Hand-over after the visit to a sheet-metal firm that orders one machine for its own line.

They carry loaded trays by hand truck past a machine that they can't move. They want an overhead gantry loading robot that stands on the floor, as nothing may hang from their roof. I expect 40 orders a year of this kind, each for one customer.

**The trays (given)**
- 1,820 mm long, 800 mm wide, up to 300 mm high, 160 kg loaded.
- Goods lie open on top, so only the ends and the underside may be touched. There is 40 mm of free height under the ends.

**The job**
- Travel 5.7 m along the line. Set trays down with their undersides anywhere from 250 to 1,250 mm above the floor.
- 1.5 m/s along, 1 m/s up and down; a loaded trip of 5 m within 5 s.
- Put a tray back within 1 mm.
- A tray must not fall if power or air fails, or if one brake fails.

**The site**
- 3.8 m clear between the supports. The supports may take at most 6.2 m of floor along the line, since the hand trucks come in at both ends. Nothing above 4.4 m.
- The floor is up to 15 mm out of level.
- 400 V three-phase, 8 kW for the drives; air at 0.6 MPa.
- Their fork truck lifts 1.2 t to the height needed.
- Scale and grinding dust. Nobody may have to climb up for regular greasing.
- Fenced cell to ISO 10218-2; the fence is theirs.

**Cost**
They will pay about €75,000, so it must cost us no more than €48,000 to build.

**Our shop**
We are steel fabricators with a small machine shop. Hollow section reaches us in lengths under 6 m, and the mill travels 640 mm.

---

**What hangs and what moves**

1. I allow 104 kg for the gripper, 170 kg for the ram and 240 kg for the carriage, all estimates. With a 160 kg tray, 434 kg hangs (4.26 kN) and 674 kg travels. At 3 m/s², 5 m takes 5/1.5 + 1.5/3 = 3.8 s, so 3 m/s² is the working figure.

**Getting an 800 mm tray past the columns**

2. *The beam overhangs its columns.* It is 7,600 mm long to give 6,365 mm of travel. Columns at its ends would break the 6.2 m floor limit. At 4,900 mm centres, with floor plates 720 mm wide, they leave 4,180 mm clear and take 5,620 mm of floor.

3. *The beam hangs in front of the columns.* The tray's back edge runs 180 mm behind the beam's front face, so it would hit a column standing under the 150 mm deep beam. The shafts therefore stand 510 mm back, and the buttress at each foot clears the tray by 80 mm. A diagonal brace and a cap plate carry each head forward. The floor plates reach 140 mm beyond the ram's centre line, so in depth the hanging load stands over them.

4. *The beam is bolted on.* Its bare tube weighs 9,980 mm² × 7.6 m × 7,850 kg/m³ = 595 kg, and each column about 320 kg. A welded portal would pass 1.2 t. Eight M20 bolts a column join them.

**Stopping the beam from twisting**

5. *A closed box of 300 × 150 × 12 in S355.* The hanging load sits 296 mm from the beam's middle and twists it with 1.26 kNm. The box has a torsion constant of 4A²t/p = 8.9 × 10⁷ mm⁴. A 300 mm wide-flange beam has about 1.85 × 10⁶, some 48 times less. With 674 kg at midspan, the box sags FL³/48EI = 0.7 mm on simple supports. Two lengths, 4,850 and 2,750 mm, are butted at a diaphragm because of the stock limit.

6. *One size 35 rail on top, one underneath.* The offset load's 1.13 kNm becomes 3.2 kN at each rail, as they lie 352 mm apart. On the front face they could be only about 230 mm apart, which gives 3.9 kN with the load's 211 mm lever there.

7. *Welded seats instead of a machined beam.* The seats are short bars, 558 mm long under the X rails and 498 mm under the racks, within the mill's travel. They are milled and ground after welding, each with a shoulder to push the rail or rack against.

**Driving 674 kg along 6.4 m**

8. *Rack and pinion.* A 50 mm ball screw 6.5 m long whips near 230 rpm, which is 0.15 m/s at 40 mm lead. A module 3 pinion of 20 teeth moves 200 mm a turn. A 3 kW motor on a 7:1 reducer gives 9.5 × 7 × 0.94 / 31.8 mm = 1.96 kN rated and three times that at peak. Acceleration asks 2.0 kN for half a second.

**Lifting within 8 kW**

9. *An air counterbalance.* Unaided, the ram needs 4.26 + 1.30 = 5.6 kN, or 5.6 kW at 1 m/s, and X already takes 3 kW. A counterweight would add some 270 kg to the carriage. An 80 mm cylinder with a 25 mm rod gives 4,536 mm² × 0.52 MPa = 2.4 kN, which leaves 3.2 kW for a 5 kW motor. Through a 10:1 reducer it gives 4.7 kN rated. A 48 l receiver takes the air back, so strokes use none.

10. *A one-piece ram.* Its top reaches 3,927 mm, under the height limit, so the €48,000 needn't bear a telescope with its second set of guides. Two size 30 rails with 60 mm blocks at 104 mm centres need 164 mm of width, hence a 180 mm square tube with a 6 mm wall.

11. *Two separate brakes.* The motor brake holds 30 × 10 / 31.8 mm = 9.4 kN at the rack. A spring-applied brake on its own rod holds 10 kN. Either exceeds 4.26 kN with the balance air gone.

**Holding a tray by its ends**

12. *Two jaws with hooks under the tray.* Suction or magnets from above would touch the goods. The hooks reach 41 mm under the tray and are 20 mm thick. Acetal pads close from 1,912 to 1,752 mm, and 375 mm is free under the frame. A rocker and two links make the jaws move alike and centre the tray. Check valves hold the grip when air fails.

13. *Jaw cylinders of 63 mm bore.* A stop on the X brake (6.6 kN on 674 kg, 9.8 m/s²) pushes with 1.57 kN, before the motor's own inertia softens it. Two cylinders of 50 mm bore would hold 1.64 kN at 0.5 MPa, only 5 % more. With the same 20 mm rod, 63 mm gives 2 × 2,803 mm² × 0.5 MPa = 2.8 kN.

**Lines, dust and grease**

14. The lines climb inside the right column and run in a tray behind the beam. One energy chain serves the carriage, another the ram. Blocks have wipers, and both pinions are covered. A pump greases both axes' blocks and pinions. It stands 2.5 m up on the carriage, out of reach for refilling, so an 8 mm hose runs from it through the ram's energy chain to a nipple low on the ram. This nipple and those of the jaw blocks are reached with the ram down.

**Making 40 a year**

- Floor and foot plates: flame cut, 40 mm S235.
- Other plates: laser cut; those that carry drives, guides, beam or gripper are also ground.
- Columns, beam, ram, gripper: sawn hollow section, MAG welded. Sealed tubes get vents.
- Seats: at least 3 mm of stock for milling after welding.
- Trays, covers, brackets: laser cut and bent.
- Pinions: 16MnCr5, hobbed, case hardened and ground.
- Bought: guides, racks, motors, reducers, cylinders, rod brake, receiver, chains, valves, sensors.

**Assembly and service**

1. Anchor the floor plates; level the columns on jack screws.
2. Bolt on the beam; fit rails, rack and cable tray.
3. Run on the blocks; fit saddle and lower carrier.
4. Build ram, carriage plate and Z drive on a bench; bolt them to the saddle.
5. Fit the X drive and set its mesh with a screw; the Z mesh is set by a ground shim.
6. Fit receiver, cylinder and rod brake, then gripper, chains and lines.
7. Test each brake alone; trim the balance pressure.

The air filter and shut-off valve are on the right column, within reach from the floor.

**Check against the brief**

- Travel 5.7 m: to be tested. There are 6,365 mm between the buffers, of which 5,885 mm at full speed, but the X chain has yet to prove itself over all of it.
- Set-down 250 to 1,250 mm: met by calculation. The hooks reach 186 to 1,436 mm between the buffers. The lower limit switch trips at about 218 mm, as its cam sits 1,900 mm up the ram; 35 mm lower, it would trip at 253 mm and miss the bottom. At the very bottom the hooks pass only 5 mm above the columns' jack screws, and a floor 15 mm out or a squeezed buffer makes them strike. A thicker buffer seat must cure that before release. The controller has to keep the hooks at 230 mm or higher, where the gap is 49 mm, or 34 mm on such a floor. That leaves 20 mm to drop clear of a tray at 250 mm.
- Tray width, height and free height: met, with 80 mm to the buttress, 375 mm under the frame for 300 mm, and 20 mm hooks in 40 mm. Tray length: to be tested, as the open hooks pass a tray's ends with only 5 mm to spare on each side, so trays must stand against a stop. We send one along for each tray place, to be bolted down on site. These stops aren't in the model and are still to be designed.
- 160 kg, both speeds, 5 m in 5 s: met by calculation (3.8 s), on estimated masses.
- Within 1 mm: to be tested. The mesh has 0.2 mm of backlash.
- No fall: the brakes hold by calculation; to be tested. If power fails as a tray rises, both stop the ram at (19.4 + 4.26 − 2.4) kN / 434 kg = 49 m/s², so the tray may hop off its hooks. A softer stop or a hold-down has to be worked out. In an X brake stop the grip holds 2.8 kN against 1.57 kN. Jaw cylinders of 63 mm squeeze the tray's ends harder than 50 mm ones would, which has to be tried on a loaded tray.
- Opening, floor length, height: met, 4,180, 5,620 and 3,927 mm.
- Floor 15 mm out: met, the jacks have 20 mm each way.
- 8 kW at 400 V: not shown, as 3 + 5 kW is what the motors give, not what they draw. The work asks 3.0 + 3.2 kW at the racks, 6.6 kW before the reducers; motor and driver losses have to be added.
- Air at 0.6 MPa: met, the balance takes 0.52 MPa with the ram up, the jaws 0.5 MPa.
- Lifts under 1.2 t: met on an estimate of 960 kg for the fitted beam. The whole machine is about 2,950 kg.
- Dust: to be tested. Greasing without climbing: met, for refilling the pump too. With the ram down, its filling nipple is some 840 mm above the floor.
- ISO 10218-2: missed for now. The safety relay of the two-channel stop circuit, the controller and the servo drivers belong in a separate cabinet, which the model doesn't have. Its circuits, their safety level, its cooling and its place outside the fence have to be worked out; then the machine is to be assessed with the cell.
- €48,000: not costed; quotes and shop hours must be added up before we offer. Welded tube, short seats, the one-piece ram, standard cylinders and the smaller Z motor serve it.

Weak spots that stay open:

- The X chain's slack links may sink into the tray where its two glide bars end. The full travel needs a test; if they catch, the bars must be longer.
- The Z drive mount and the gripper each sit on two round dowels whose holes are made apart, so they may bind. One of each pair must become a diamond pin.
- The diamond pin in the saddle relies on a press fit of hundredths of a millimetre to sit firm, so its hole must be reamed to H7; the carriage plate keeps it in.
- Beam and ram must be moved along our mill, which needs a fixture for the whole weldment, still to be designed.

design.py (build123d, millimetres) builds the pieces and their assembly, and ends with product, the parts list, where each made piece names the folder of its shop programs. Part 1 of 5:

FILE: design.py
"""Single-beam gantry loader: X carriage, Z ram with air counterbalance, and a gripper with two linked sliding jaws."""

import math
from functools import cache

from build123d import *


# ---- Columns. Their datum is the middle of the shaft's front face, on the floor.
COLUMN_X, COLUMN_Y = 2450, 510
FLOOR_W, FLOOR_L, FLOOR_T, FLOOR_Y = 720, 1420, 40, -160
ANCHOR_X, ANCHOR_YS, ANCHOR_TOP = 150, (-600, 480), 35
FOOT_W, FOOT_L, FOOT_T, FOOT_Z, FOOT_R = 320, 760, 40, 70, 15
STUD_X, STUD_Y, STUD_TOP, STUD_HOLE = 120, 290, 205, 24
JACK_X, JACK_Y, JACK_L = 55, 335, 100
PAD_D, PAD_T, PAD_EDGE, PAD_RECESS_D, PAD_RECESS = 68, 10, 3, 24, 2
PUSH_T, PUSH_W, PUSH_H, PUSH_GAP, PUSH_L = 35, 70, 100, 12, 60
SHAFT_W, SHAFT_D, SHAFT_H, SHAFT_R = 200, 250, 2245, 15
SHAFT_WALL, BRACE_WALL = 10, 8
BUTTRESS_H, BUTTRESS_SLOPE = 620, 52
LID_W, LID_L, LID_T = 192, 392, 6
BRACE_D, BRACE_KNEE, BRACE_SLOPE = 150, 1770, 45
HEAD_W, HEAD_T, HEAD_UP, HEAD_DOWN, HEAD_TONGUE, HEAD_CORNER = 420, 19.5, 135, 180, 220, 40
HEAD_BOLT_X, HEAD_BOLT_ZS = 160, (-105, -35, 35, 105)
CAP_T, CAP_LAND = 12, 5
SOCKET_ZS, SOCKET_HOLE, SOCKET_SCREWS, SOCKET_SIZE = (350, 500), 40, (52.5, 22.5), (117, 57, 56)  # Han 16 B surface housings
EARTH_Z, STOP_BUTTON_Z, STOP_BUTTON_SCREW, STOP_BUTTON_HOLE = 445, 1200, 28, 12
INLET_Z, HOSE_HOLE_Z, REGULATOR_Z, AIR_UNIT, AIR_PLATE_T, AIR_UNIT_SCREW, AIR_PORT_OUT = 740, 870, 1000, (100, 50, 56), 6, 62, 40  # air units on the right column's back
INLET_PORT_XS, REGULATOR_PORT_XS, AIR_COIL_X = (-36, -8), (-36, 8), 30
RISER_CLAMP_Y, RISER_CLAMP_H, RISER_RISE, RISER_CLAMP_SCREW = 40, 72, 58, 57  # bears the lines that hang in the column
EARTH_LUG_D, EARTH_LUG_T, EARTH_LUG_L = 12, 1, 24  # ring lug for M6

# ---- Beam. Its datum is on the front face, at half height, midway between the columns.
BEAM_Z, BEAM_H, BEAM_D, BEAM_R = 2255, 300, 150, 18
BEAM_LEFT, BEAM_RIGHT = -3950, 3650
BEAM_WALL = 12
SPLICE_X = 900  # the tube is welded from two lengths of under 6 m
DIAPHRAGM_T, DIAPHRAGM_PLAY, DIAPHRAGM_WINDOW = 12, 0.5, (60, 150)  # the play takes up the scatter of the tube's bore, and the weld fills it
END_CAP_T, END_SCREW_Y, END_SCREW_Z = 3, 40, 110
BEAM_PAD_H, BEAM_PAD_T = 250, 24.5
SEAT_T, SEAT_SHOULDER = 11.5, 5
X_RAIL_SEAT, Z_RAIL_SEAT, RACK_SEAT, JAW_RAIL_SEAT = (45, 20, 8), (40, 20, 8), (30, 20, 9.5), (25, 15, 7)  # width and thickness of the bar, width of the shoulder
X_SEAT_PITCH, Z_SEAT_PITCH, RACK_SEAT_PITCH, SEAT_GAP = 560, 480, 500, 2  # the long seats are welded from lengths that the mill's travel takes
X_RAIL_Y, X_RAIL_START, X_RAIL_L, X_RACK_Y, X_RACK_START, X_RACK_L = 45, -3690, 7280, 115, -3530, 6500
X_RAIL_STAGGER = 120  # the two rails' joints lie this far to either side of their middle, both on one seat
BUFFER_L, BUFFER_H, BUFFER_SPAN, BUFFER_Z, BUFFER_EDGE = 165, 100, 3590, -20, 3
BUFFER_SCREW_XS, BUFFER_SCREW_Z, BUFFER_SINK = (50, 135), 30, 32
NOSE_D, NOSE_L, NOSE_Y = 60, 80, -60
CAM_L, CAM_W, CAM_T, CAM_RAMP, CAM_SCREW = 75, 55, 12, 3, 20
LIMIT_SPAN, LIMIT_Z, HOME_X, HOME_Z, ZERO_HOLE = 3378, -95, -1325, -45, 24
RAMP_L, RAMP_W, RAMP_Y, RAMP_SCREW, RAMP_LEAD, RAMP_SWITCH_X = 300, 15, 78, 120, 240, -120  # long cams on top; they trip RAMP_LEAD before the buffers
TANK_AT, TANK_D, TANK_L, TANK_FOOT_X, TANK_FOOT_W, TANK_FOOT_T, TANK_SCREW_Z = (100, 268, -10), 206, 1600, 550, 40, 6, 116  # the receiver behind the beam
TANK_PORT_X, TANK_PORT_Z, HOSE_TAIL_D, HOSE_TAIL_L = 30, 40, 28, 45
SERVICE_HOLE = 22  # for the key that loosens the Z drive and the brake shelf
TRAY_START, TRAY_L, TRAY_W, TRAY_H, TRAY_T, TRAY_Y, TRAY_Z, TRAY_COUNT = -4200, 1640, 184, 70, 2, 355, 115, 4
GLIDE_L, GLIDE_T, GLIDE_Y, GLIDE_RAMP, GLIDE_SHIFT, GLIDE_SCREW_X = 2900, 15, 72, 30, 65, 250
TRAY_SLOT_X, TRAY_SLOT_L, TRAY_SLOT_W, TRAY_SLOT_LIP = -230, 150, 32, 2  # where the receiver's hoses pass the tray's floor
TRAY_ARM_X, TRAY_ARM_W, TRAY_ARM_DROP, TRAY_ARM_ZS, TRAY_SCREW_Y = 420, 80, 130, (-55, -105), 57
BRACKET_T, BRACKET_R = 6, 8

# ---- Profile guides: rail (width, height, hole pitch, screw, counterbore, its depth), block (width, height, length, steel length, hole square, screw, its depth).
RAIL_35, BLOCK_35 = (34, 29, 80, 8, 14, 12), (70, 55, 112, 80, 50, 8, 12)  # HG35
RAIL_30, BLOCK_30 = (28, 26, 80, 8, 14, 12), (60, 45, 97, 70, 40, 8, 10)  # HG30
RAIL_15, BLOCK_15 = (15, 15, 60, 4, 7.5, 5.3), (34, 28, 61, 39, 26, 4, 5)  # HG15
GUIDE_PLAY = 0.04

# ---- Rack and pinion: module 3, helical
MODULE, TEETH, TOOTH_PITCH, PRESSURE_ANGLE, BACKLASH = 3, 20, 10, 20, 0.2
RACK_W, RACK_HOLE_PITCH, RACK_HOLE_Y, RACK_SINK, RACK_PIN_L = 29, 125, -5.5, 9, 40
PINION_FROM, PINION_TO, PINION_BORE, PINION_EDGE = -14, 20, 32, 0.5
KEY_W, KEY_H, KEY_L, KEY_EDGE, KEY_SEAT, KEYWAY_TO = 10, 8, 32, 0.6, 5, 19.3  # DIN 6885 B for a shaft of 32
SPACER_D, SPACER_BORE, SPACER_T, END_WASHER_D, END_WASHER_T = 42, 32.3, 4, 44, 6

# ---- Servo motors, 130 flange
MOTOR_SQUARE, MOTOR_FLANGE_T, MOTOR_PILOT, MOTOR_CIRCLE, MOTOR_SHAFT, MOTOR_SHAFT_L = 130, 14, 110, 145, 24, 50
MOTOR_BODY, MOTOR_FLUTE, MOTOR_COVER_L = 126, 26, 95
STATOR_D, ROTOR_D, STACK_FROM, AIR_GAP = 112, 62, 60, 1
X_STACK_TO, Z_STACK_TO = 165, 235  # the stacks of 3 kW and of 5 kW
MOTOR_ROOM_FROM, WINDING_ROOM, MOTOR_TAIL, BRAKE_D, BRAKE_L, ENCODER_D, ENCODER_L = 24, 35, 55, 100, 45, 58, 35
PLUG_X, PLUG_Y, PLUG_RISE, PLUG_D, PLUG_L = 24, 82, 5, 26, 45  # M23 power and feedback plugs
B6206, B6205, B6007, B32008, SEAL = (30, 62, 16), (25, 52, 15), (35, 62, 14), (40, 68, 19), (40, 62, 8)
RUN = 0.03
OUTPUT_PILOT, OUTPUT_CIRCLE, ADAPTER_L, HUB_D, HUB_L, HUB_SCREW = 90, 120, 55, 56, 56, (19, -16)
X_RATIO, X_REDUCER_L, X_REDUCER_D, X_BEARING_ZS, X_INPUT_BEARING_Z = 7, 135, 104, (-44.5, -10), 62
SUN_D, PLANET_D, PLANET_FROM, PLANET_TO, PLANET_PIN, MESH_GAP = 13.2, 33, 30, 54, 12, 0.2
Z_RATIO, Z_CASE_W, Z_CASE_YS, Z_CASE_H, Z_TOWER_D, Z_TOWER_H, HYPOID_OFFSET = 10, 130, (-72, 85), 200, 112, 320, 20
Z_BEARING_XS, Z_INPUT_BEARING_ZS, CROWN_D, CROWN_XS = (-14, 111), (80, 235), 120, (22, 48.5)
OIL_PLUG, OIL_PLUG_OUT, OIL_PLUG_SPOTS = (18, 4), 64, ((0, 172), (45, 172), (0, 115))  # on the Z reducer's tower: angle from the front, and height

# ---- Carriage. Its datum is on the beam's datum line, in the ram's middle plane.
CARRIAGE_X = 885
PLATE_T, PLATE_BACK, PLATE_LEFT, PLATE_RIGHT, PLATE_TOP, PLATE_BOTTOM = 24, -50, -345, 290, 330, -250
PLATE_EAR_X, PLATE_EAR_Z, PLATE_R = 375, -105, 12
SADDLE_LEFT, SADDLE_RIGHT, SADDLE_BACK, SADDLE_WINDOW, SADDLE_CORNER = -385, 220, 250, 116, 80
CARRIER_LEFT, CARRIER_BACK = -320, 90
X_BLOCK_XS, JOINT_XS, JOINT_DOWEL_XS = (-250, 150), (-265, -195, -125, 145), (-230, 100)
DIAMOND_D, DIAMOND_LAND, DIAMOND_FLANK = 9.9, 2, 30  # the saddle's right pin is relieved along the line of the two, so their distance may be 0.2 off
DIAMOND_SHANK, DIAMOND_PRESS = 11, 0.03  # s6 in H7; wider than the carriage plate's hole, so the plate keeps the pin in
SADDLE_SLOT, PLATE_SLOTS, PLATE_SLOT_Z, LINE_SLOT_W = (-70, -24, 80), ((-160, 56), (195, 30)), 268, 24  # ways for leads and grease lines: place and length
STRIKER_W, STRIKER_T, STRIKER_SCREW = 70, 10, 27
X_DRIVE_X, X_MOUNT_L, X_MOUNT_W, X_MOUNT_T, X_MOUNT_SLOTS, SLOT_L = -160, 196, 130, 14, (80, 42), 19
MESH_BLOCK_L, MESH_BLOCK_W, MESH_BLOCK_H, MESH_BLOCK_Y, MESH_BLOCK_SCREW, MESH_SCREW_Z, MESH_SCREW_L = 60, 16, 20, 240, 19, 9, 35
Z_BLOCK_ZS, Z_RAIL_X = (-175, 275), 52
Z_DRIVE_Z, Z_MOUNT_X, Z_MOUNT_NOSE, Z_MOUNT_NOSE_H, Z_MOUNT_ROOT = -30, 140, 66, 180, (-170, 130)
Z_MOUNT_SCREW_ZS, Z_MOUNT_DOWEL_ZS = (-105, -35, 35, 105), (-70, 70)
Z_MOUNT_SINK = 12  # the reducer's screws lie deep, for a long thread in its aluminium housing
MESH_SHIM_T = 3
Z_MOUNT_HOLD_YS, Z_MOUNT_HOLD_Z = (110, 200), 70  # holes that hold the plate on the mill
GUARD_T, GUARD_H, GUARD_L, GUARD_RETURN, GUARD_SCREW_Z = 1.5, 95, 72, 38, 20
HOOD_W, HOOD_H, HOOD_BACK, HOOD_DEPTH, HOOD_TAB, HOOD_SCREWS, HOOD_GREASE_Z = 110, 75, 204, 50, 36, (42, 27), -40  # over the X pinion
HOOD_CHEEK_L, HOOD_CHEEK_H = 70, 62  # its cheeks reach over the beam to the rack
HOSE_GROMMET, RAM_GROMMET, CAP_GROMMET = (30, 40, 48, 41.4), (22, 32, 40, 33.4), (96, 100, 110, 110)  # bore, hole, outer and inner lip
BRUSH_D, BRUSH_L, BRUSH_TUFT, BRUSH_GAP = 8, 46, 6, 0.3  # grease brushes, M8 x 1; the bristles are cut off at the teeth
DISTRIBUTOR, DISTRIBUTOR_SCREW, OUTLET_PITCH, OUTLET_L, X_DISTRIBUTOR_AT, Z_DISTRIBUTOR_AT = (84, 26, 20), 35, 12, 6, (-75, 5), (-135, 60)
TIE_BASE, TIE_STRAP, TIE_RISE, SMALL_TIE, WIDE_TIE = (20, 6), (5, 1.2), 9, (6, 6), (28, 10)  # cable tie mounts, and the bundles that their ties go round
LINE_CLAMP, LINE_CLAMP_SCREW, LINE_CLAMP_ATS = (104, 16, 44), 44, ((-30, 238), (213, -62))  # for the thick lines to the Z drive and the balance cylinder
X_SWITCHES = ((195, LIMIT_Z), (-250, LIMIT_Z), (-180, HOME_Z))
SWITCH_D, SWITCH_L, SWITCH_TAIL, SWITCH_GAP = 12, 76, 14, 2  # M12 x 1 barrel
Z_BUFFER_D, Z_BUFFER_L, BUFFER_SEAT_T, STOP_X = 50, 45, 5, 25
ROD_X, ROD_Y, ROD_D = 300, -150, 25
SHELF_Z, SHELF_T, SHELF_W, SHELF_L, SHELF_RIB_T, SHELF_RIB_H = -122, 20, 140, 120, 10, 95
SHELF_BACK_W, SHELF_BACK_H, SHELF_BACK_T, SHELF_BACK_RISE, SHELF_SCREW_X, SHELF_SCREW_ZS = 150, 135, 12, 10, 32, (-50, -100)
CYLINDER_80 = (80, 1350, 95, 72, 10, 45, 128, 25, 46, 20, 40)  # ISO 15552: bore, stroke, square, hole square, screw, boss, dead length, rod, rod's stand-out, thread, its length
CYLINDER_63 = (63, 80, 75, 56.5, 8, 45, 121, 20, 37, 16, 32)
CYLINDER_CAP, CYLINDER_SPIGOT, BARREL_WALL, BALANCE_ELBOW = 40, 4, 4, 78
BALANCE_SPARE = 50  # stroke left at the ram's top
BRAKE_SHELF_W, BRAKE_SHELF_T, BRAKE_SHELF_L, BRAKE_SHELF_Z, BRAKE_SHELF_SCREW = 80, 30, 120, -20, 22
ROD_BRAKE_D, ROD_BRAKE_L, ROD_BRAKE_CAP, ROD_BRAKE_SCREW = 88, 160, 20, 24
POST_X, POST_Y, POST_W, POST_WALL, POST_R, POST_TOP, CHAIN_ARM_L = -355, -20, 40, 6, 8, 535, 485
POST_FOOT, POST_FOOT_T, POST_FOOT_SCREWS = (-30, -28, 58, 62), 10, ((-10, 44), (42, 44), (42, -10))
GUSSET_L, GUSSET_H, TUBE_CAP_T = 280, 220, 3
DRAG_W, DRAG_FROM, DRAG_RISER, DRAG_SCREW_X, DRAG_SCREW_Y = 80, 160, 235, 22, 180
VALVE_AT, PUMP_AT, EARTH_AT, FITTING_SCREW = (-250, 5), (-325, 100), (-235, 238), 34
VALVE_W, MANIFOLD_W, MANIFOLD_H, PORT_PITCH, PORT_H = 26, 22, 45, 22, 14
BOX_AT, BOX_L, BOX_W, BOX_H, BOX_T, BOX_END, BOX_SCREWS = (55, 148), 220, 120, 60, 4, 16, (102, 36)  # a die-cast enclosure 220 x 120 x 80
GLAND_Z, GLAND_PITCH, BOX_LID_H, BOX_LID_SCREW_Y, BOX_SEAL, BOX_GROOVE = 42, 21, 20, 52, (1.6, 2), (2.6, 1.6)  # the lid squeezes its seal by a fifth
BOARD_L, BOARD_W, BOARD_T, BOARD_HOLES, BOARD_Z, HEADER_Y, HEADER_H = 182, 100, 1.6, (86, 45), 12, 28, 7

# ---- Energy chains: link pitch, height, width, thickness of a side band; and the links in the fixed run, the bend and the moving run.
X_LINK, Z_LINK = (91, 50, 160, 16), (67, 45, 180, 16)
X_RUNS, Z_RUNS = (14, 6, 8), (6, 7, 7)
X_SAG = (0, 8, 11, 11, 11, 10, 10, 10, 9, 9, 8, 7, 6, 5, 4, 4, 3, 2, 2, 1, 1)  # the slope of the links that hang between bend and moving run
Z_CHAIN_Y = -416
X_CHAIN_START = -741
CHAIN_PLATE_T, CHAIN_SCREW_Y, CROSSBAR, CHAIN_PIN, CHAIN_PLAY = 6, 45, (22, 5, 4), 20, 0.1
CHAIN_BEND, CHAIN_BACK_BEND = 30, 3
RELIEF_T = 12  # the strain relief across each end link
X_LINES = {"earth": 5, "X motor": 14, "X encoder": 9, "control": 10, "air": 10, "Z motor": 14, "balance": 26, "Z encoder": 9}  # diameters, from the front
TOP_UP_D, LANE_GAP, RISER_GAP = 8, 3, 1
Z_LANES = {"gripper": (-12, 9), "gripper air": (12, 8), "filling": (-60, 8)}

# ---- Ram. Its datum is the middle of the tool flange's face.
RAM_Z, RAM_W, RAM_L, RAM_R, RAM_CAP_T = 1135, 180, 1956, 12, 20
RAM_WALL = 6
FLANGE_W, FLANGE_FRONT, FLANGE_BACK, WING_W, FLANGE_R = 350, 165, 190, 80, 15
FLANGE_SCREW_X, FLANGE_SCREW_YS, FLANGE_DOWEL_YS = 150, (-135, -45, 45, 135), (0, 90)  # unlike dowel places: the gripper fits one way only
Z_RAIL_L, Z_RAIL_START, Z_RACK_Y, Z_RACK_START, Z_RACK_L = 1920, 60, -60, 215, 1500
Z_CAM_ZS, RAM_ENTRY = (215, 1900), (-55, 1300)
FILLER, FILLER_AT, FILLER_SCREW, FILLER_RISE = (44, 44, 18), (-50, 170), (12, 14), 10.5  # the grease pump's filling nipple, on the ram's left side
RAM_STOP_W, RAM_STOP_L, RAM_STOP_T, RAM_STOP_YS = 60, 230, 30, (25, 65)
STOP_POST_D, STOP_POST_EDGE, STOP_POST_FLOOR = 40, 2, 30
BRAKE_JOINT_D, BRAKE_JOINT_L, BRAKE_STUD, BRAKE_ROD_L, BRAKE_ROD_EDGE = 44, 56, 16, 1720, 0.5
VALVE_BLOCK, VALVE_BLOCK_Z, VALVE_BLOCK_SCREW = (145, 50, 72), 80, 55
HANGER_L, HANGER_H, HANGER_TOE, HANGER_FLANGE, HANGER_RISE, HANGER_SCREW_X, HANGER_SCREW_ZS = 196, 260, 45, 40, 28, -26, (-80, -210)
Z_DOWN, Z_UP = 500, 750

# ---- Gripper. Its datum is the middle of the frame's top.
FRAME_L, FRAME_W, FRAME_H, TUBE_W, TUBE_R, FRAME_CROSS_XS = 1790, 780, 60, 50, 6, (105, 585)
TUBE_WALL, JAW_ARM_WALL, MOUNT_T, VENT = 3, 4, 14.5, 5
JAW_X, JAW_TUBE, JAW_ARM_L, JAW_DROP, JAW_IN = 985, 60, 460, 435, 20
JAW_SEAT_T, JAW_SHOULDER, JAW_RAIL_L, JAW_RAIL_START, JAW_BLOCK_XS, ACCESS_HOLE = 9.5, 2.5, 360, 520, (575, 785), 9
BLOCK_PAD_L, BLOCK_PAD_W, BLOCK_PAD_T = 270, 40, 8
TIE_D, TIE_Z = 24, -390
SENSOR_X, SENSOR_L, SENSOR_RISE, SENSOR_TAB_X, SENSOR_TAB_W, SENSOR_TAB_T = 908, 50, 7, 935, 30, 6
HOOK_L, HOOK_T, HOOK_BEVEL, JAW_PAD_T, JAW_PAD_H, JAW_PAD_EDGE = 120, 20, 45, 30, 65, 2
JAW_PAD_SCREW, JAW_PAD_SINK_D, JAW_PAD_SINK, JAW_PAD_SLEEVE = 13, 13, 27, 10
JAW_AXIS_Z, STAND_W, STAND_T, LUG_W, LUG_T, LUG_X, LUG_RISE, LUG_STUD = 100, 80, 15, 70, 20, 940, 35, 18
STAND_FOOT_L, STAND_FOOT_T, SPIGOT_PLAY = 120, 10, 0.4
ROCKER_Y, ROCKER_R, ROCKER_W, ROCKER_T, TONGUE_W = 270, 60, 30, 15, 70  # rocker and links make the jaws move alike
ROCKER_BUSH, ROCKER_PIN, ROCKER_PLAY = (16, 22, 20, 28, 3), (24, 11, 18), 0.2  # bush: bore, outside, length, flange; ISO 7379 screw: head, thread's length
LINK_L, LINK_D, LINK_END, EAR_X, EAR_Y = 925, 20, 35, 905, 45
ROD_END = (32, 12, 22, 16, 54)  # ISO 12240-4 K, M12: eye and its width, ball and its width, length

# ---- Metric threads
PITCH = {3: 0.5, 4: 0.7, 5: 0.8, 6: 1, 8: 1.25, 10: 1.5, 12: 1.75, 16: 2, 20: 2.5}
CLEAR = {3: 3.4, 4: 4.5, 5: 5.5, 6: 6.6, 8: 9, 10: 11, 12: 13.5, 16: 17.5, 20: 22}
SINK = {6: 11, 8: 15, 12: 20}
CAP_HEAD = {4: (7, 3), 5: (8.5, 4), 6: (10, 5), 8: (13, 6), 10: (16, 8), 12: (18, 10)}
BUTTON_HEAD = {3: (5.6, 2.4), 4: (7.6, 2.2), 5: (9.5, 2.75), 6: (10.5, 3.3), 8: (14, 4.4)}
HEXAGON = {6: (10, 4, 5.2), 8: (13, 5.3, 6.8), 12: (18, 7.5, 10.8), 16: (24, 10, 14.8), 20: (30, 12.5, 18)}  # across flats, bolt head, nut
WASHER = {6: (6.4, 12, 1.6), 8: (8.4, 16, 1.6), 10: (10.5, 20, 2), 12: (13, 24, 2.5), 20: (21, 37, 3)}
LOCK_WASHER = {5: (5.3, 9, 0.6), 6: (6.4, 10, 0.7), 8: (8.4, 13, 0.8), 10: (10.5, 16, 1)}  # DIN 9250 S, no wider than the heads that they lie under
DOWEL_D, DOWEL_L, DRILL_POINT, LEAD_IN, CORNER_R = 10, 30, 118, 1, 5
M6_SINK, M8_SINK, M12_DEPTH, DOWEL_DEPTH = 7, 9, 25, 16  # counterbores that take a whole head; blind holes

# ---- Sizes that follow from the above
FOOT_TOP = FOOT_Z + FOOT_T
HEAD_Y = BEAM_D + BEAM_PAD_T - COLUMN_Y
BRACE_REACH = -HEAD_Y - HEAD_T
BRACE_L = BRACE_REACH / math.cos(math.radians(BRACE_SLOPE))
BEAM_MID = (BEAM_LEFT + BEAM_RIGHT) / 2
SEAT_Z = BEAM_H / 2 + SEAT_T
SADDLE_Z = SEAT_Z + BLOCK_35[1]
SADDLE_TOP = SADDLE_Z + PLATE_T
POST_L = POST_TOP - POST_W / 2 - SADDLE_TOP - POST_FOOT_T
PLATE_FRONT = PLATE_BACK - PLATE_T
RAM_Y = PLATE_FRONT - BLOCK_30[1] - SEAT_T - RAM_W / 2
RAM_TOP = PLATE_T + RAM_L + RAM_CAP_T
HELIX = math.degrees(math.acos(MODULE * math.pi / TOOTH_PITCH))
FACE_ANGLE = math.atan(math.tan(math.radians(PRESSURE_ANGLE)) / math.cos(math.radians(HELIX)))
PITCH_R = TEETH * TOOTH_PITCH / (2 * math.pi)
RACK_PITCH_Y = RACK_W / 2 - MODULE
X_DRIVE_Y = X_RACK_Y + RACK_PITCH_Y + PITCH_R
Z_DRIVE_Y = RAM_Y + Z_RACK_Y - RACK_PITCH_Y - PITCH_R
Z_RACK_X = RAM_W / 2 + SEAT_T + RACK_W / 2
SHOULDER = PINION_TO + SPACER_T
X_FACE = SADDLE_TOP + X_MOUNT_T - SEAT_Z - RACK_W / 2  # from the middle of the rack to the reducer's flange
Z_FACE = Z_MOUNT_X + PLATE_T - Z_RACK_X
Z_MOUNT_L = PLATE_FRONT - MESH_SHIM_T - Z_DRIVE_Y
X_LEFT = BEAM_MID - BUFFER_SPAN + NOSE_L + STRIKER_T - PLATE_LEFT - CARRIAGE_X
X_RIGHT = BEAM_MID + BUFFER_SPAN - NOSE_L - STRIKER_T - PLATE_RIGHT - CARRIAGE_X
STOP_Y = PLATE_BACK - PLATE_T / 2
STOP_POST_H = BEAM_Z + PLATE_BOTTOM - BUFFER_SEAT_T - Z_BUFFER_L - Z_UP - RAM_Z - PLATE_T
BALANCE_OUT = Z_UP + BALANCE_SPARE
BALANCE_JOINT_L = BEAM_Z + SHELF_Z - CYLINDER_80[8] - BALANCE_OUT - CYLINDER_80[9] / 2 - RAM_Z - PLATE_T
SIDE_Y = (FRAME_W - TUBE_W) / 2
ARM_Z = JAW_SEAT_T + BLOCK_15[1] + BLOCK_PAD_T
LEG_L = ARM_Z + JAW_TUBE / 2 + JAW_DROP
LEG_X = JAW_X - JAW_TUBE / 2
JAW_CYLINDER_X = FRAME_CROSS_XS[1] + STAND_T / 2 + CYLINDER_63[1] + CYLINDER_63[6]
JAW_ROD_X = JAW_CYLINDER_X + CYLINDER_63[8] + JAW_IN
JAW_JOINT_L = LUG_X - JAW_ROD_X - CYLINDER_63[9] / 2
SENSOR_Z = SENSOR_RISE - JAW_DROP
SENSOR_Y = SIDE_Y - (TUBE_W + SENSOR_TAB_W) / 2
ROCKER_Z = MOUNT_T + ROCKER_BUSH[4]
LINK_Z = ROCKER_Z + ROCKER_T + ROD_END[3] / 2
EAR_REACH = math.hypot(EAR_X, EAR_Y)
ROCKER_ANGLE = math.degrees(math.atan2(EAR_Y, EAR_X) + math.acos((EAR_REACH**2 + ROCKER_R**2 - LINK_L**2) / (2 * EAR_REACH * ROCKER_R)))

RIGHT, LEFT, BACK, FRONT, UP, DOWN = (1, 0, 0), (-1, 0, 0), (0, 1, 0), (0, -1, 0), (0, 0, 1), (0, 0, -1)
ON = (Align.CENTER, Align.CENTER, Align.MIN)
UNDER = (Align.CENTER, Align.CENTER, Align.MAX)


# ---- Patterns, features and sketches


def pair(half, centre=0):
    return (centre - half, centre + half)


def row(length, pitch, start=0):
    """As many places at this pitch as the length takes, centred on it."""
    count = math.ceil(length / pitch)
    return tuple(start + length / 2 + (k - (count - 1) / 2) * pitch for k in range(count))


def grid(xs, ys, zs):
    xs, ys, zs = (v if isinstance(v, (tuple, list)) else (v,) for v in (xs, ys, zs))
    return [Vector(x, y, z) for x in xs for y in ys for z in zs]


def square(circle, z=0):
    """Four places on the diagonals of a bolt circle."""
    return grid(pair(circle / math.sqrt(8)), pair(circle / math.sqrt(8)), z)


def seats(spots, way):
    """A place at each spot, with its z along the way that the face looks."""
    return [Plane(spot, z_dir=way).location for spot in spots]


def holes(spots, way, d, depth):
    with Locations(*seats(spots, way)):
        Cylinder(d / 2, depth, align=UNDER, mode=Mode.SUBTRACT)


def sunk_holes(spots, way, screw, depth, sink):
    holes(spots, way, CLEAR[screw], depth)
    holes(spots, way, SINK[screw], sink)


def blind_holes(spots, way, d, depth, core=None):
    """Tapped holes, or reamed ones if the core is given, with the drill's run-out and point below them."""
    core, run_out = (core, 0.5) if core else (round(d - PITCH[d] + 0.01, 1), 3 * PITCH[d])
    holes(spots, way, d, depth)
    holes(spots, way, core, depth + run_out)
    with Locations(*[place * Pos(0, 0, -depth - run_out) for place in seats(spots, way)]):
        Cone(0, core / 2, core / 2 / math.tan(math.radians(DRILL_POINT / 2)), align=UNDER, mode=Mode.SUBTRACT)


def rounds(*steps, mode=Mode.ADD):
    """Cylinders on the z axis: (diameter, from, to)."""
    for d, low, high in steps:
        with Locations((0, 0, low)):
            Cylinder(d / 2, high - low, align=ON, mode=mode)


def bosses(spots, way, d, height):
    with Locations(*seats(spots, way)):
        Cylinder(d / 2, height, align=ON)


def tube(width, depth, wall, radius):
    with BuildSketch() as section:
        RectangleRounded(width, depth, radius)
        RectangleRounded(width - 2 * wall, depth - 2 * wall, radius - wall, mode=Mode.SUBTRACT)
    return section.sketch


def outline(corners, radius=0):
    with BuildSketch() as face:
        area = sum(a[0] * b[1] - a[1] * b[0] for a, b in zip(corners, [*corners[1:], corners[0]]))
        Polygon(*(corners if area > 0 else corners[::-1]), align=None)
        if radius:
            fillet(face.vertices(), radius)
    return face.sketch


def folded(line, t, radius):
    """The section of a strip along this middle line, with square bends of this inside radius."""
    points = [Vector(p) for p in line]
    ways = [(b - a).normalized() for a, b in zip(points, points[1:])]
    lefts = [Vector(-w.Y, w.X) * t / 2 for w in ways]
    shifts = [lefts[0], *(a + b for a, b in zip(lefts, lefts[1:])), lefts[-1]]
    with BuildSketch() as section:
        Polygon(*[p - s for p, s in zip(points, shifts)], *[p + s for p, s in zip(points, shifts)][::-1], align=None)
        for point, shift, a, b in zip(points[1:], shifts[1:], ways, ways[1:]):
            inward = shift * a.cross(b).Z
            fillet(section.vertices().sort_by_distance(point + inward)[0], radius)
            fillet(section.vertices().sort_by_distance(point - inward)[0], radius + t)
    return section.sketch


def mitre(at, outward):
    """Saws off what lies beyond a slanted plane."""
    split(bisect_by=Plane(at, z_dir=outward), keep=Keep.BOTTOM)


def slanted(angle):
    return (0, -math.sin(math.radians(angle)), math.cos(math.radians(angle)))


def chain_headings(runs, start, sag=(), rolled=0):
    """Where each link points, once so many have rolled from the fixed run into the moving one."""
    fixed, bend, moving = runs
    return [*[start] * (fixed - rolled), *[start - 180 * (k + 1) / (bend + 1) for k in range(bend)], *[start - 180 - a for a in (*sag, *[0] * (moving + rolled))]]


def chain_pins(link, headings):
    pins = [Vector()]
    for angle in headings:
        pins.append(pins[-1] + Vector(math.cos(math.radians(angle)), 0, math.sin(math.radians(angle))) * link[0])
    return pins


def lanes(lines, gap):
    """Lines side by side, about their middle: the place and the diameter of each."""
    edge, places = -(sum(lines.values()) + gap * (len(lines) - 1)) / 2, {}
    for name, d in lines.items():
        places[name] = (edge + d / 2, d)
        edge += d + gap
    return places


def ties(size, spots, way, run):
    """Tie mounts of this size at these spots, on a face that looks that way, for lines that run so."""
    return [(size, Vector(spot), way, run) for spot in spots]


def tie_holes(mounts, wall=0):
    """Their tapped holes: blind, or through a tube's wall."""
    for _, spot, way, _ in mounts:
        if wall:
            holes([spot], way, 4, wall)
        else:
            blind_holes([spot], way, 4, 8)


# ---- Places that two pieces share
TRAY_XS = row(TRAY_COUNT * TRAY_L, TRAY_L, TRAY_START)
TRAY_ARM_XS = tuple(x for middle in TRAY_XS for x in pair(TRAY_ARM_X, middle))
GLIDE_X = (TRAY_XS[2] + TRAY_XS[3]) / 2 + GLIDE_SHIFT
GLIDE_SCREW_XS = tuple(x for middle in pair(TRAY_L / 2) for x in pair(GLIDE_SCREW_X, middle))
LIMIT_XS = pair(LIMIT_SPAN, BEAM_MID)
BUFFER_XS = tuple(BEAM_MID + side * (BUFFER_SPAN + x) for side in (-1, 1) for x in BUFFER_SCREW_XS)
X_CAMS = [*grid(LIMIT_XS, 0, LIMIT_Z), Vector(HOME_X, 0, HOME_Z)]
X_BLOCK_SCREW_XS = tuple(x for middle in X_BLOCK_XS for x in pair(BLOCK_35[4] / 2, middle))
X_BLOCK_SCREW_YS = pair(BLOCK_35[4] / 2, X_RAIL_Y)
Z_BLOCK_SCREW_XS = tuple(x for middle in pair(Z_RAIL_X) for x in pair(BLOCK_30[4] / 2, middle))
Z_BLOCK_SCREW_ZS = tuple(z for middle in Z_BLOCK_ZS for z in pair(BLOCK_30[4] / 2, middle))
JAW_BLOCK_SCREW_XS = tuple(x for middle in JAW_BLOCK_XS for x in pair(BLOCK_15[4] / 2, middle))
JOINT_Z = SADDLE_Z + PLATE_T / 2
FLANGE_DOWELS = [Vector(x, y, 0) for x, y in zip(pair(FLANGE_SCREW_X), FLANGE_DOWEL_YS)]
RAMP_XS = tuple(CARRIAGE_X + RAMP_SWITCH_X + end + side * (RAMP_L / 2 - RAMP_LEAD) for side, end in ((-1, X_LEFT), (1, X_RIGHT)))
TANK_SCREWS = grid(pair(TANK_FOOT_X, TANK_AT[0]), BEAM_D, pair(TANK_SCREW_Z, TANK_AT[2]))
X_SEAT_XS, Z_SEAT_XS = row(X_RAIL_L, X_SEAT_PITCH, X_RAIL_START), row(Z_RAIL_L, Z_SEAT_PITCH)
X_RACK_PIN_XS, Z_RACK_PIN_XS = row(X_RACK_L, RACK_SEAT_PITCH), row(Z_RACK_L, RACK_SEAT_PITCH)  # a dowel in the middle of each seat
X_BLOCK_PIN_Y, Z_BLOCK_PIN_X = X_RAIL_Y + (BLOCK_35[0] + DOWEL_D) / 2, Z_RAIL_X + (BLOCK_30[0] + DOWEL_D) / 2  # the upper X blocks and the right Z blocks lie against pins
X_LANES = lanes(X_LINES, LANE_GAP)
RISER_LANES = lanes(X_LINES | {"balance": TOP_UP_D}, RISER_GAP)
CLAMP_LANES = lanes({name: X_LINES[name] for name in ("air", "Z motor", "balance", "Z encoder")}, LANE_GAP)
X_HEADINGS, Z_HEADINGS = chain_headings(X_RUNS, 180, X_SAG), chain_headings(Z_RUNS, 90)
X_PINS, Z_PINS = chain_pins(X_LINK, X_HEADINGS), chain_pins(Z_LINK, Z_HEADINGS)
X_CHAIN_AT = Vector(X_CHAIN_START, TRAY_Y, TRAY_Z + TRAY_T + X_LINK[1] / 2)  # on the beam
X_CHAIN_HOLE = X_CHAIN_START - X_LINK[0] / 2 - TRAY_XS[2]
DRAG_X = X_CHAIN_START + X_PINS[-1].X - X_LINK[0] / 2 - CARRIAGE_X
DRAG_H = round(X_CHAIN_AT.Z + X_PINS[-1].Z - X_LINK[1] / 2 - SADDLE_TOP, 1)
Z_CHAIN_AT = Vector(POST_X - POST_W / 2 - Z_LINK[1] / 2, Z_CHAIN_Y, POST_TOP - POST_W / 2 - Z_LINK[0] / 2)  # on the carriage
HANGER_AT = Vector(Z_CHAIN_AT.X + Z_PINS[-1].X + Z_LINK[1] / 2, -RAM_W / 2, BEAM_Z + Z_CHAIN_AT.Z + Z_PINS[-1].Z + Z_LINK[0] / 2 - RAM_Z)  # on the ram
HANGER_CHAIN_Y = Z_CHAIN_Y - RAM_Y + RAM_W / 2
VALVE_PORTS = grid(-(VALVE_W + MANIFOLD_W) / 2, (-PORT_PITCH, 0, PORT_PITCH), MANIFOLD_H + PORT_H)
OUTLET_XS = row(5 * OUTLET_PITCH, OUTLET_PITCH, -2.5 * OUTLET_PITCH)
FRONT_LEADS = ("gripper", "X_SLOW", "pump", "brake valve", "BRAKE_FREE", "X_LEFT", "X_HOME", "Z_DOWN", "Z_UP")
GLANDS = {name: ((k - 4) * GLAND_PITCH, -1) for k, name in enumerate(FRONT_LEADS)} | {"control": (0, 1), "X_RIGHT": (3 * GLAND_PITCH, 1)}  # place and wall
LARGE_GLANDS = ("gripper", "control")

# Tie mounts, each in the coordinates of the piece that bears it
SADDLE_TIES = [
    *ties(WIDE_TIE, [(-75, 37, PLATE_T), (-205, 58, PLATE_T)], UP, RIGHT), *ties(SMALL_TIE, grid(PLATE_SLOTS[1][0], (0, 140), PLATE_T), UP, BACK),
    *ties(SMALL_TIE, grid(20, X_RAIL_Y, 0), DOWN, RIGHT), *ties(SMALL_TIE, grid(X_DISTRIBUTOR_AT[0] + OUTLET_XS[1], (110, 205), 0), DOWN, BACK)]
CARRIER_TIES = ties(SMALL_TIE, grid((-120, 20), X_RAIL_Y, PLATE_T), UP, RIGHT)
PLATE_TIES = [
    *ties(WIDE_TIE, grid(-172, -PLATE_T, (40, 170)), FRONT, UP), *ties(WIDE_TIE, grid(0, -PLATE_T, Z_DISTRIBUTOR_AT[1]), FRONT, RIGHT),
    *ties(SMALL_TIE, grid(pair(Z_RAIL_X), -PLATE_T, (-40, 150)) + grid(PLATE_SLOTS[1][0], -PLATE_T, (10, 170)), FRONT, UP),
    *ties(WIDE_TIE, grid(-50, 0, (-100, 110)), BACK, UP), *ties(WIDE_TIE, grid((-270, -110), -PLATE_T / 2, PLATE_TOP), UP, RIGHT)]
Z_MOUNT_TIES = ties(SMALL_TIE, grid(PLATE_T / 2, (-40, 40), Z_MOUNT_NOSE_H / 2), UP, BACK)
CHAIN_ARM_TIES = ties(WIDE_TIE, grid(POST_W / 2, (-280, -100), 0), RIGHT, BACK) + ties(WIDE_TIE, grid(0, (-280, -100), POST_W / 2), UP, BACK)
RAM_TIES = ties(WIDE_TIE, grid(-RAM_W / 2, FILLER_AT[0], (250, 700, 1150)), LEFT, UP)
FRAME_SIDE_TIES = ties(WIDE_TIE, grid((-420, -190, 190, 420), 0, 0), UP, RIGHT)
FRAME_CROSS_TIES = ties(WIDE_TIE, grid(-250, 0, 0), UP, RIGHT)
JAW_CROSS_TIES = ties(SMALL_TIE, grid(0, pair(310), JAW_TUBE / 2), UP, RIGHT)
LEG_TIES = [ties(SMALL_TIE, grid(19, side * TUBE_W / 2, (-380, -180)), (0, side, 0), UP) for side in (-1, 1)]


# ---- Columns


def make_floor_plate():
    with BuildPart() as plate:
        with BuildSketch(), Locations((0, FLOOR_Y)):
            RectangleRounded(FLOOR_W, FLOOR_L, CORNER_R)
        extrude(amount=FLOOR_T)
        holes(grid(pair(ANCHOR_X), ANCHOR_YS, FLOOR_T), UP, CLEAR[20], FLOOR_T)
        holes(grid(pair(STUD_X), pair(STUD_Y), FLOOR_T), UP, 20, FLOOR_T)
    return plate.part


def make_push_block():
    with BuildPart() as block:
        Box(PUSH_T, PUSH_W, PUSH_H, align=ON)
        holes(grid(PUSH_T / 2, 0, FOOT_Z + FOOT_T / 2 - FLOOR_T), RIGHT, 16, PUSH_T)
    return block.part


def make_levelling_pad():
    with BuildPart() as pad:
        rounds((PAD_D, 0, PAD_T))
        chamfer(pad.edges().sort_by(Axis.Z)[-1], PAD_EDGE)
        holes(grid(0, 0, PAD_T), UP, PAD_RECESS_D, PAD_RECESS)
    return pad.part


def make_foot_plate():
    with BuildPart() as plate:
        with BuildSketch():
            RectangleRounded(FOOT_W, FOOT_L, FOOT_R)
        extrude(amount=FOOT_T)
        holes(grid(pair(STUD_X), pair(STUD_Y), FOOT_T), UP, STUD_HOLE, FOOT_T)
        holes(grid(pair(JACK_X), pair(JACK_Y), FOOT_T), UP, 20, FOOT_T)
    return plate.part


def make_shaft():
    with BuildPart() as shaft:
        extrude(tube(SHAFT_W, SHAFT_D, SHAFT_WALL, SHAFT_R), SHAFT_H)
    return shaft.part


def make_cable_shaft():
    """The right column's shaft: the cables climb inside it."""
    back = SHAFT_D / 2
    with BuildPart() as shaft:
        add(make_shaft())
        holes(grid(0, back, SOCKET_ZS), BACK, SOCKET_HOLE, SHAFT_WALL)
        for z in SOCKET_ZS:
            holes(grid(pair(SOCKET_SCREWS[0]), back, pair(SOCKET_SCREWS[1], z)), BACK, 5, SHAFT_WALL)
        holes(grid(0, back, HOSE_HOLE_Z), BACK, HOSE_GROMMET[1], SHAFT_WALL)
        holes(grid(0, back, EARTH_Z) + grid(pair(AIR_UNIT_SCREW), back, (INLET_Z, REGULATOR_Z)), BACK, 6, SHAFT_WALL)
        holes(grid(0, back, STOP_BUTTON_Z), BACK, STOP_BUTTON_HOLE, SHAFT_WALL)
        holes(grid(0, back, pair(STOP_BUTTON_SCREW, STOP_BUTTON_Z)), BACK, 4, SHAFT_WALL)
    return shaft.part


def make_buttress():
    with BuildPart() as buttress:
        extrude(tube(SHAFT_W, SHAFT_D, SHAFT_WALL, SHAFT_R), BUTTRESS_H + SHAFT_D)
        mitre((0, 0, BUTTRESS_H), slanted(BUTTRESS_SLOPE))
        holes(grid(-SHAFT_W / 2, 0, SHAFT_D / 2), LEFT, VENT, SHAFT_WALL)
    return buttress.part


def make_buttress_lid():
    with BuildPart() as lid:
        with BuildSketch():
            RectangleRounded(LID_W, LID_L, SHAFT_WALL)
        extrude(amount=LID_T)
    return lid.part


def make_brace():
    with BuildPart() as brace:
        extrude(tube(SHAFT_W, BRACE_D, BRACE_WALL, SHAFT_R), BRACE_L / 2 + BRACE_D, both=True)
        mitre((0, 0, BRACE_L / 2), slanted(BRACE_SLOPE))
        mitre((0, 0, -BRACE_L / 2), slanted(BRACE_SLOPE + 180))
        holes(grid(-SHAFT_W / 2, 0, 0), LEFT, VENT, BRACE_WALL)
    return brace.part


def make_head_plate():
    half = [(HEAD_TONGUE / 2, -HEAD_DOWN), (HEAD_W / 2, HEAD_CORNER - HEAD_DOWN), (HEAD_W / 2, HEAD_UP)]
    with BuildPart() as plate:
        extrude(Plane.XZ * outline(half + [(-x, z) for x, z in half[::-1]], PLATE_R), -HEAD_T)
        holes(grid(pair(HEAD_BOLT_X), 0, HEAD_BOLT_ZS), FRONT, CLEAR[20], HEAD_T)
    return plate.part


def make_column_cap():
    """Shuts the shaft and ties the head plate back to it."""
    with BuildPart() as cap:
        with BuildSketch():
            with Locations((0, -BRACE_REACH)):
                Rectangle(SHAFT_W - 2 * CAP_LAND, BRACE_REACH + SHAFT_D - CAP_LAND, align=(Align.CENTER, Align.MIN))
            with Locations((0, SHAFT_D / 2)):
                Circle(CAP_GROMMET[1] / 2, mode=Mode.SUBTRACT)
        extrude(amount=CAP_T)
        fillet(cap.edges().filter_by(Axis.Z).group_by(Axis.Y)[-1], SHAFT_R - CAP_LAND)
        holes(grid(pair(RISER_CLAMP_SCREW), RISER_CLAMP_Y, CAP_T), UP, 6, CAP_T)
    return cap.part


# ---- Beam


def beam_tube(start, end):
    """The length of the beam between these places, built from x = 0."""
    patterns = [
        (grid(BUFFER_XS, 0, pair(BUFFER_SCREW_Z, BUFFER_Z)), FRONT, 12),
        ([cam + Vector(x, 0, 0) for cam in X_CAMS for x in pair(CAM_SCREW)], FRONT, 6),
        (grid(HOME_X, 0, HOME_Z + CAM_W), FRONT, ZERO_HOLE),
        (grid([x for middle in RAMP_XS for x in pair(RAMP_SCREW, middle)], RAMP_Y, BEAM_H / 2), UP, 6),
        (grid(TRAY_ARM_XS, BEAM_D, [TRAY_Z + z for z in TRAY_ARM_ZS]) + TANK_SCREWS, BACK, 8),
        *[(grid(CARRIAGE_X + Z_MOUNT_X + PLATE_T / 2, y, Z_MOUNT_SCREW_ZS), way, SERVICE_HOLE) for y, way in ((0, FRONT), (BEAM_D, BACK))],
    ]
    with BuildPart() as beam:
        extrude(Plane.YZ * Pos(BEAM_D / 2, 0) * tube(BEAM_D, BEAM_H, BEAM_WALL, BEAM_R), end - start)
        for spots, way, d in patterns:
            if own := [spot - Vector(start, 0, 0) for spot in spots if start < spot.X < end]:
                holes(own, way, d, BEAM_WALL)
    return beam.part


def make_long_beam_tube():
    return beam_tube(BEAM_LEFT, SPLICE_X)


def make_short_beam_tube():
    return beam_tube(SPLICE_X, BEAM_RIGHT)


def make_diaphragm():
    """Built about the tube's axis. It stands on the tube's floor to be welded, and has its play above and at the sides."""
    inset = BEAM_WALL + DIAPHRAGM_PLAY
    with BuildPart() as plate:
        with BuildSketch(Plane.YZ), Locations((0, -DIAPHRAGM_PLAY)):
            RectangleRounded(BEAM_D - 2 * inset, BEAM_H - 2 * inset, BEAM_R - inset)
            SlotOverall(DIAPHRAGM_WINDOW[1], DIAPHRAGM_WINDOW[0], rotation=90, mode=Mode.SUBTRACT)
        extrude(amount=DIAPHRAGM_T / 2, both=True)
        holes(grid(DIAPHRAGM_T / 2, pair(END_SCREW_Y), pair(END_SCREW_Z)), RIGHT, 8, DIAPHRAGM_T)
    return plate.part


def make_end_cap():
    with BuildPart() as cap:
        with BuildSketch(Plane.YZ):
            RectangleRounded(BEAM_D, BEAM_H, BEAM_R)
        extrude(amount=END_CAP_T)
        holes(grid(END_CAP_T, pair(END_SCREW_Y), pair(END_SCREW_Z)), RIGHT, CLEAR[8], END_CAP_T)
    return cap.part


def make_beam_pad():
    with BuildPart() as pad:
        with BuildSketch(Plane.XZ):
            RectangleRounded(HEAD_W, BEAM_PAD_H, PLATE_R)
        extrude(amount=-BEAM_PAD_T)
        holes(grid(pair(HEAD_BOLT_X), BEAM_PAD_T, HEAD_BOLT_ZS), BACK, 20, BEAM_PAD_T)
    return pad.part


def seat_strip(length, seat, guide_w, pitch, screw, y=0, pins=(), t=SEAT_T, shoulder=SEAT_SHOULDER):
    """A flat bar that is welded on, then milled and ground to a seat and a shoulder, and tapped. What it carries lies on y = 0, against the shoulder."""
    width, _, shoulder_w = seat
    with BuildPart() as strip:
        with Locations((0, -guide_w / 2 - shoulder_w, 0)):
            Box(length, width, t, align=(Align.CENTER, Align.MIN, Align.MIN))
            Box(length, shoulder_w, t + shoulder, align=(Align.CENTER, Align.MIN, Align.MIN))
        holes(grid(row(length, pitch, -length / 2), y, t), UP, screw, t)
        if pins:
            holes(grid(pins, y, t), UP, DOWEL_D, t)
    return strip.part


def rack_seat():
    """It ends short of the teeth, clear of the pinion."""
    return seat_strip(RACK_SEAT_PITCH - SEAT_GAP, RACK_SEAT, RACK_W, RACK_HOLE_PITCH, 8, RACK_HOLE_Y, [0])


def make_x_rail_seat():
    return seat_strip(X_SEAT_PITCH - SEAT_GAP, X_RAIL_SEAT, RAIL_35[0], *RAIL_35[2:4])


def make_x_rack_seat():
    return rack_seat()


def make_buffer_block():
    with BuildPart() as block:
        Box(BUFFER_L, BUFFER_H, BUFFER_H, align=(Align.MIN, Align.MAX, Align.CENTER))
        chamfer(block.faces().sort_by(Axis.Y)[0].edges(), BUFFER_EDGE)
        sunk_holes(grid(BUFFER_SCREW_XS, -BUFFER_H, pair(BUFFER_SCREW_Z)), FRONT, 12, BUFFER_H, BUFFER_SINK)
        blind_holes(grid(0, NOSE_Y, 0), LEFT, 12, 24)
    return block.part


def make_switch_cam():
    with BuildPart() as cam:
        Box(CAM_L, CAM_W, CAM_T, align=ON)
        chamfer(cam.edges().filter_by(Axis.Y).group_by(Axis.Z)[-1], CAM_RAMP)
        sunk_holes(grid(pair(CAM_SCREW), 0, CAM_T), UP, 6, CAM_T, M6_SINK)
    return cam.part


def make_limit_ramp():
    """Keeps its switch tripped from where the axis must brake until the buffer is squeezed flat."""
    with BuildPart() as ramp:
        Box(RAMP_L, RAMP_W, CAM_T, align=ON)
        sunk_holes(grid(pair(RAMP_SCREW), 0, CAM_T), UP, 6, CAM_T, M6_SINK)
    return ramp.part

def make_tray_arm():
    reach = TRAY_Y + TRAY_W / 2 - BEAM_D
    with BuildPart() as arm:
        section = folded([(BRACKET_T / 2, -TRAY_ARM_DROP), (BRACKET_T / 2, -BRACKET_T / 2), (reach, -BRACKET_T / 2)], BRACKET_T, BRACKET_R)
        extrude(Plane.YZ * section, TRAY_ARM_W / 2, both=True)
        holes(grid(0, BRACKET_T, TRAY_ARM_ZS), BACK, CLEAR[8], BRACKET_T)
        holes(grid(0, pair(TRAY_SCREW_Y, TRAY_Y - BEAM_D), 0), UP, CLEAR[6], BRACKET_T)
    return arm.part


def channel(width, height, t):
    side = (width - t) / 2
    return folded([(-side, height), (-side, t / 2), (side, t / 2), (side, height)], t, t)


def make_tray():
    with BuildPart() as tray:
        extrude(Plane.YZ * channel(TRAY_W, TRAY_H, TRAY_T), TRAY_L / 2 - 0.5, both=True)
        holes(grid(pair(TRAY_ARM_X), pair(TRAY_SCREW_Y), TRAY_T) + grid(X_CHAIN_HOLE, pair(CHAIN_SCREW_Y), TRAY_T), UP, CLEAR[6], TRAY_T)
        holes(grid(pair(GLIDE_SCREW_X, GLIDE_SHIFT), pair(GLIDE_Y), TRAY_T), UP, CLEAR[6], TRAY_T)
        with BuildSketch(), Locations((TRAY_SLOT_X, X_LANES["balance"][0])):
            SlotOverall(TRAY_SLOT_L, TRAY_SLOT_W)
        extrude(amount=TRAY_T, mode=Mode.SUBTRACT)
    return tray.part


def make_glide_bar():
    """Beyond the chain's fixed end, two of these carry its sagging upper run clear of the cables in the tray."""
    with BuildPart() as bar:
        Box(GLIDE_L + X_LINK[1], GLIDE_T, X_LINK[1], align=ON)
        for side in (-1, 1):
            mitre((side * GLIDE_L / 2, 0, X_LINK[1] / 2), (side, 0, math.tan(math.radians(GLIDE_RAMP))))
        blind_holes(grid(GLIDE_SCREW_XS, 0, 0), DOWN, 6, 16)
    return bar.part


# ---- Carriage


def make_carriage_plate():
    """Built from its back face."""
    corners = [(PLATE_LEFT, PLATE_BOTTOM), (PLATE_EAR_X, PLATE_BOTTOM), (PLATE_EAR_X, PLATE_EAR_Z), (PLATE_RIGHT, PLATE_EAR_Z), (PLATE_RIGHT, PLATE_TOP), (PLATE_LEFT, PLATE_TOP)]
    mount_x = Z_MOUNT_X + PLATE_T / 2
    with BuildPart() as plate:
        extrude(Plane.XZ * outline(corners, PLATE_R), PLATE_T)
        with BuildSketch(Plane.XZ):
            for x, length in PLATE_SLOTS:
                with Locations((x, PLATE_SLOT_Z)):
                    RectangleRounded(length, LINE_SLOT_W, 2 * CORNER_R)
        extrude(amount=PLATE_T, mode=Mode.SUBTRACT)
        holes(grid(JOINT_XS, 0, pair(JOINT_Z)) + grid(mount_x, 0, Z_MOUNT_SCREW_ZS), BACK, CLEAR[12], PLATE_T)
        holes(grid(JOINT_DOWEL_XS, 0, JOINT_Z) + grid(mount_x, 0, Z_MOUNT_DOWEL_ZS) + grid(Z_BLOCK_PIN_X, 0, Z_BLOCK_ZS), BACK, DOWEL_D, PLATE_T)
        holes(grid(Z_BLOCK_SCREW_XS, 0, Z_BLOCK_SCREW_ZS), BACK, CLEAR[8], PLATE_T)
        holes(grid(pair(BRAKE_SHELF_SCREW, -ROD_X), 0, BRAKE_SHELF_Z - BRAKE_SHELF_T / 2), BACK, CLEAR[12], PLATE_T)
        holes(grid(pair(SHELF_SCREW_X, ROD_X), 0, [SHELF_Z + z for z in SHELF_SCREW_ZS]), BACK, 8, PLATE_T)
        holes([Vector(x, 0, z) for x, z in X_SWITCHES] + grid(0, 0, Z_BLOCK_ZS), BACK, SWITCH_D, PLATE_T)
        blind_holes(grid(STOP_X, -PLATE_T / 2, PLATE_TOP), UP, 8, 18)
        blind_holes(grid(STOP_X, -PLATE_T / 2, PLATE_BOTTOM), DOWN, 8, 18)
        for x, way in ((PLATE_LEFT, LEFT), (PLATE_RIGHT, RIGHT)):
            blind_holes(grid(x, -PLATE_T / 2, pair(STRIKER_SCREW, BUFFER_Z)), way, 6, 12)
        blind_holes(grid(pair(LINE_CLAMP_SCREW, LINE_CLAMP_ATS[1][0]), -PLATE_T / 2, PLATE_TOP), UP, 6, 14)
        holes(grid(Z_DISTRIBUTOR_AT[0], 0, pair(DISTRIBUTOR_SCREW, Z_DISTRIBUTOR_AT[1])), BACK, 6, PLATE_T)
        tie_holes(PLATE_TIES)
    return plate.part


def make_striker():
    """Meets the whole face of an X buffer."""
    with BuildPart() as striker:
        Box(STRIKER_W, STRIKER_W, STRIKER_T, align=ON)
        chamfer(striker.faces().sort_by(Axis.Z)[-1].edges(), LEAD_IN)
        sunk_holes(grid(pair(STRIKER_SCREW), 0, STRIKER_T), UP, 6, STRIKER_T, M6_SINK)
    return striker.part


def make_buffer_seat():
    """Bears the whole base of a Z buffer."""
    with BuildPart() as seat:
        rounds((Z_BUFFER_D, 0, BUFFER_SEAT_T))
        holes(grid(0, 0, BUFFER_SEAT_T), UP, CLEAR[8], BUFFER_SEAT_T)
    return seat.part


def saddle_threads(z):
    """Screw places on the saddle for what stands on it."""
    return {
        "mount": grid(pair(X_MOUNT_SLOTS[0], X_DRIVE_X), pair(X_MOUNT_SLOTS[1], X_DRIVE_Y), z),
        "mesh": grid(pair(MESH_BLOCK_SCREW, X_DRIVE_X), MESH_BLOCK_Y, z),
        "post": [Vector(POST_X + x, POST_Y + y, z) for x, y in POST_FOOT_SCREWS],
        "drag": grid(pair(DRAG_SCREW_X, DRAG_X), DRAG_SCREW_Y, z),
        "box": grid(pair(BOX_SCREWS[0], BOX_AT[0]), pair(BOX_SCREWS[1], BOX_AT[1]), z),
        "air": grid(VALVE_AT[0], pair(FITTING_SCREW, VALVE_AT[1]), z),
        "grease": grid(pair(DISTRIBUTOR_SCREW, X_DISTRIBUTOR_AT[0]), X_DISTRIBUTOR_AT[1], z),
        "lines": grid(pair(LINE_CLAMP_SCREW, LINE_CLAMP_ATS[0][0]), LINE_CLAMP_ATS[0][1], z),
        "hood": grid(pair(HOOD_SCREWS[0], X_DRIVE_X), HOOD_BACK + HOOD_SCREWS[1], z),
        "earth": [Vector(*EARTH_AT, z)],
        "pump": [Vector(*PUMP_AT, z)],
        "switch": [Vector(RAMP_SWITCH_X, RAMP_Y, z)],
    }


def make_saddle():
    corners = [(SADDLE_LEFT, PLATE_BACK), (SADDLE_RIGHT, PLATE_BACK), (SADDLE_RIGHT, SADDLE_BACK - SADDLE_CORNER), (SADDLE_RIGHT - SADDLE_CORNER, SADDLE_BACK), (SADDLE_LEFT, SADDLE_BACK)]
    spots = saddle_threads(PLATE_T)
    with BuildPart() as saddle:
        extrude(outline(corners, CORNER_R), PLATE_T)
        with BuildSketch():
            with Locations((X_DRIVE_X, X_DRIVE_Y)):
                RectangleRounded(SADDLE_WINDOW, SADDLE_WINDOW, PLATE_R)
            with Locations(SADDLE_SLOT[:2]):
                RectangleRounded(SADDLE_SLOT[2], LINE_SLOT_W, 2 * CORNER_R)
        extrude(amount=PLATE_T, mode=Mode.SUBTRACT)
        sunk_holes(grid(X_BLOCK_SCREW_XS, X_BLOCK_SCREW_YS, PLATE_T), UP, 8, PLATE_T, M8_SINK)
        holes(spots["pump"] + spots["switch"], UP, 12, PLATE_T)
        holes(grid(X_BLOCK_XS, X_BLOCK_PIN_Y, PLATE_T), UP, DOWEL_D, PLATE_T)
        holes(spots["mount"], UP, 10, PLATE_T)
        holes(spots["post"] + spots["drag"], UP, 8, PLATE_T)
        holes(spots["mesh"] + spots["box"] + spots["air"] + spots["grease"] + spots["lines"] + spots["hood"] + spots["earth"], UP, 6, PLATE_T)
        tie_holes(SADDLE_TIES)
        blind_holes(grid(JOINT_XS, PLATE_BACK, PLATE_T / 2), FRONT, 12, M12_DEPTH)
        for x, d in zip(JOINT_DOWEL_XS, (DOWEL_D, DIAMOND_SHANK)):
            blind_holes(grid(x, PLATE_BACK, PLATE_T / 2), FRONT, d, DOWEL_DEPTH, d - 0.2)
    return saddle.part


def make_lower_carrier():
    with BuildPart() as carrier:
        extrude(outline([(CARRIER_LEFT, PLATE_BACK), (SADDLE_RIGHT, PLATE_BACK), (SADDLE_RIGHT, CARRIER_BACK), (CARRIER_LEFT, CARRIER_BACK)], CORNER_R), PLATE_T)
        sunk_holes(grid(X_BLOCK_SCREW_XS, X_BLOCK_SCREW_YS, 0), DOWN, 8, PLATE_T, M8_SINK)
        blind_holes(grid(JOINT_XS, PLATE_BACK, PLATE_T / 2), FRONT, 12, M12_DEPTH)
        tie_holes(CARRIER_TIES)
    return carrier.part
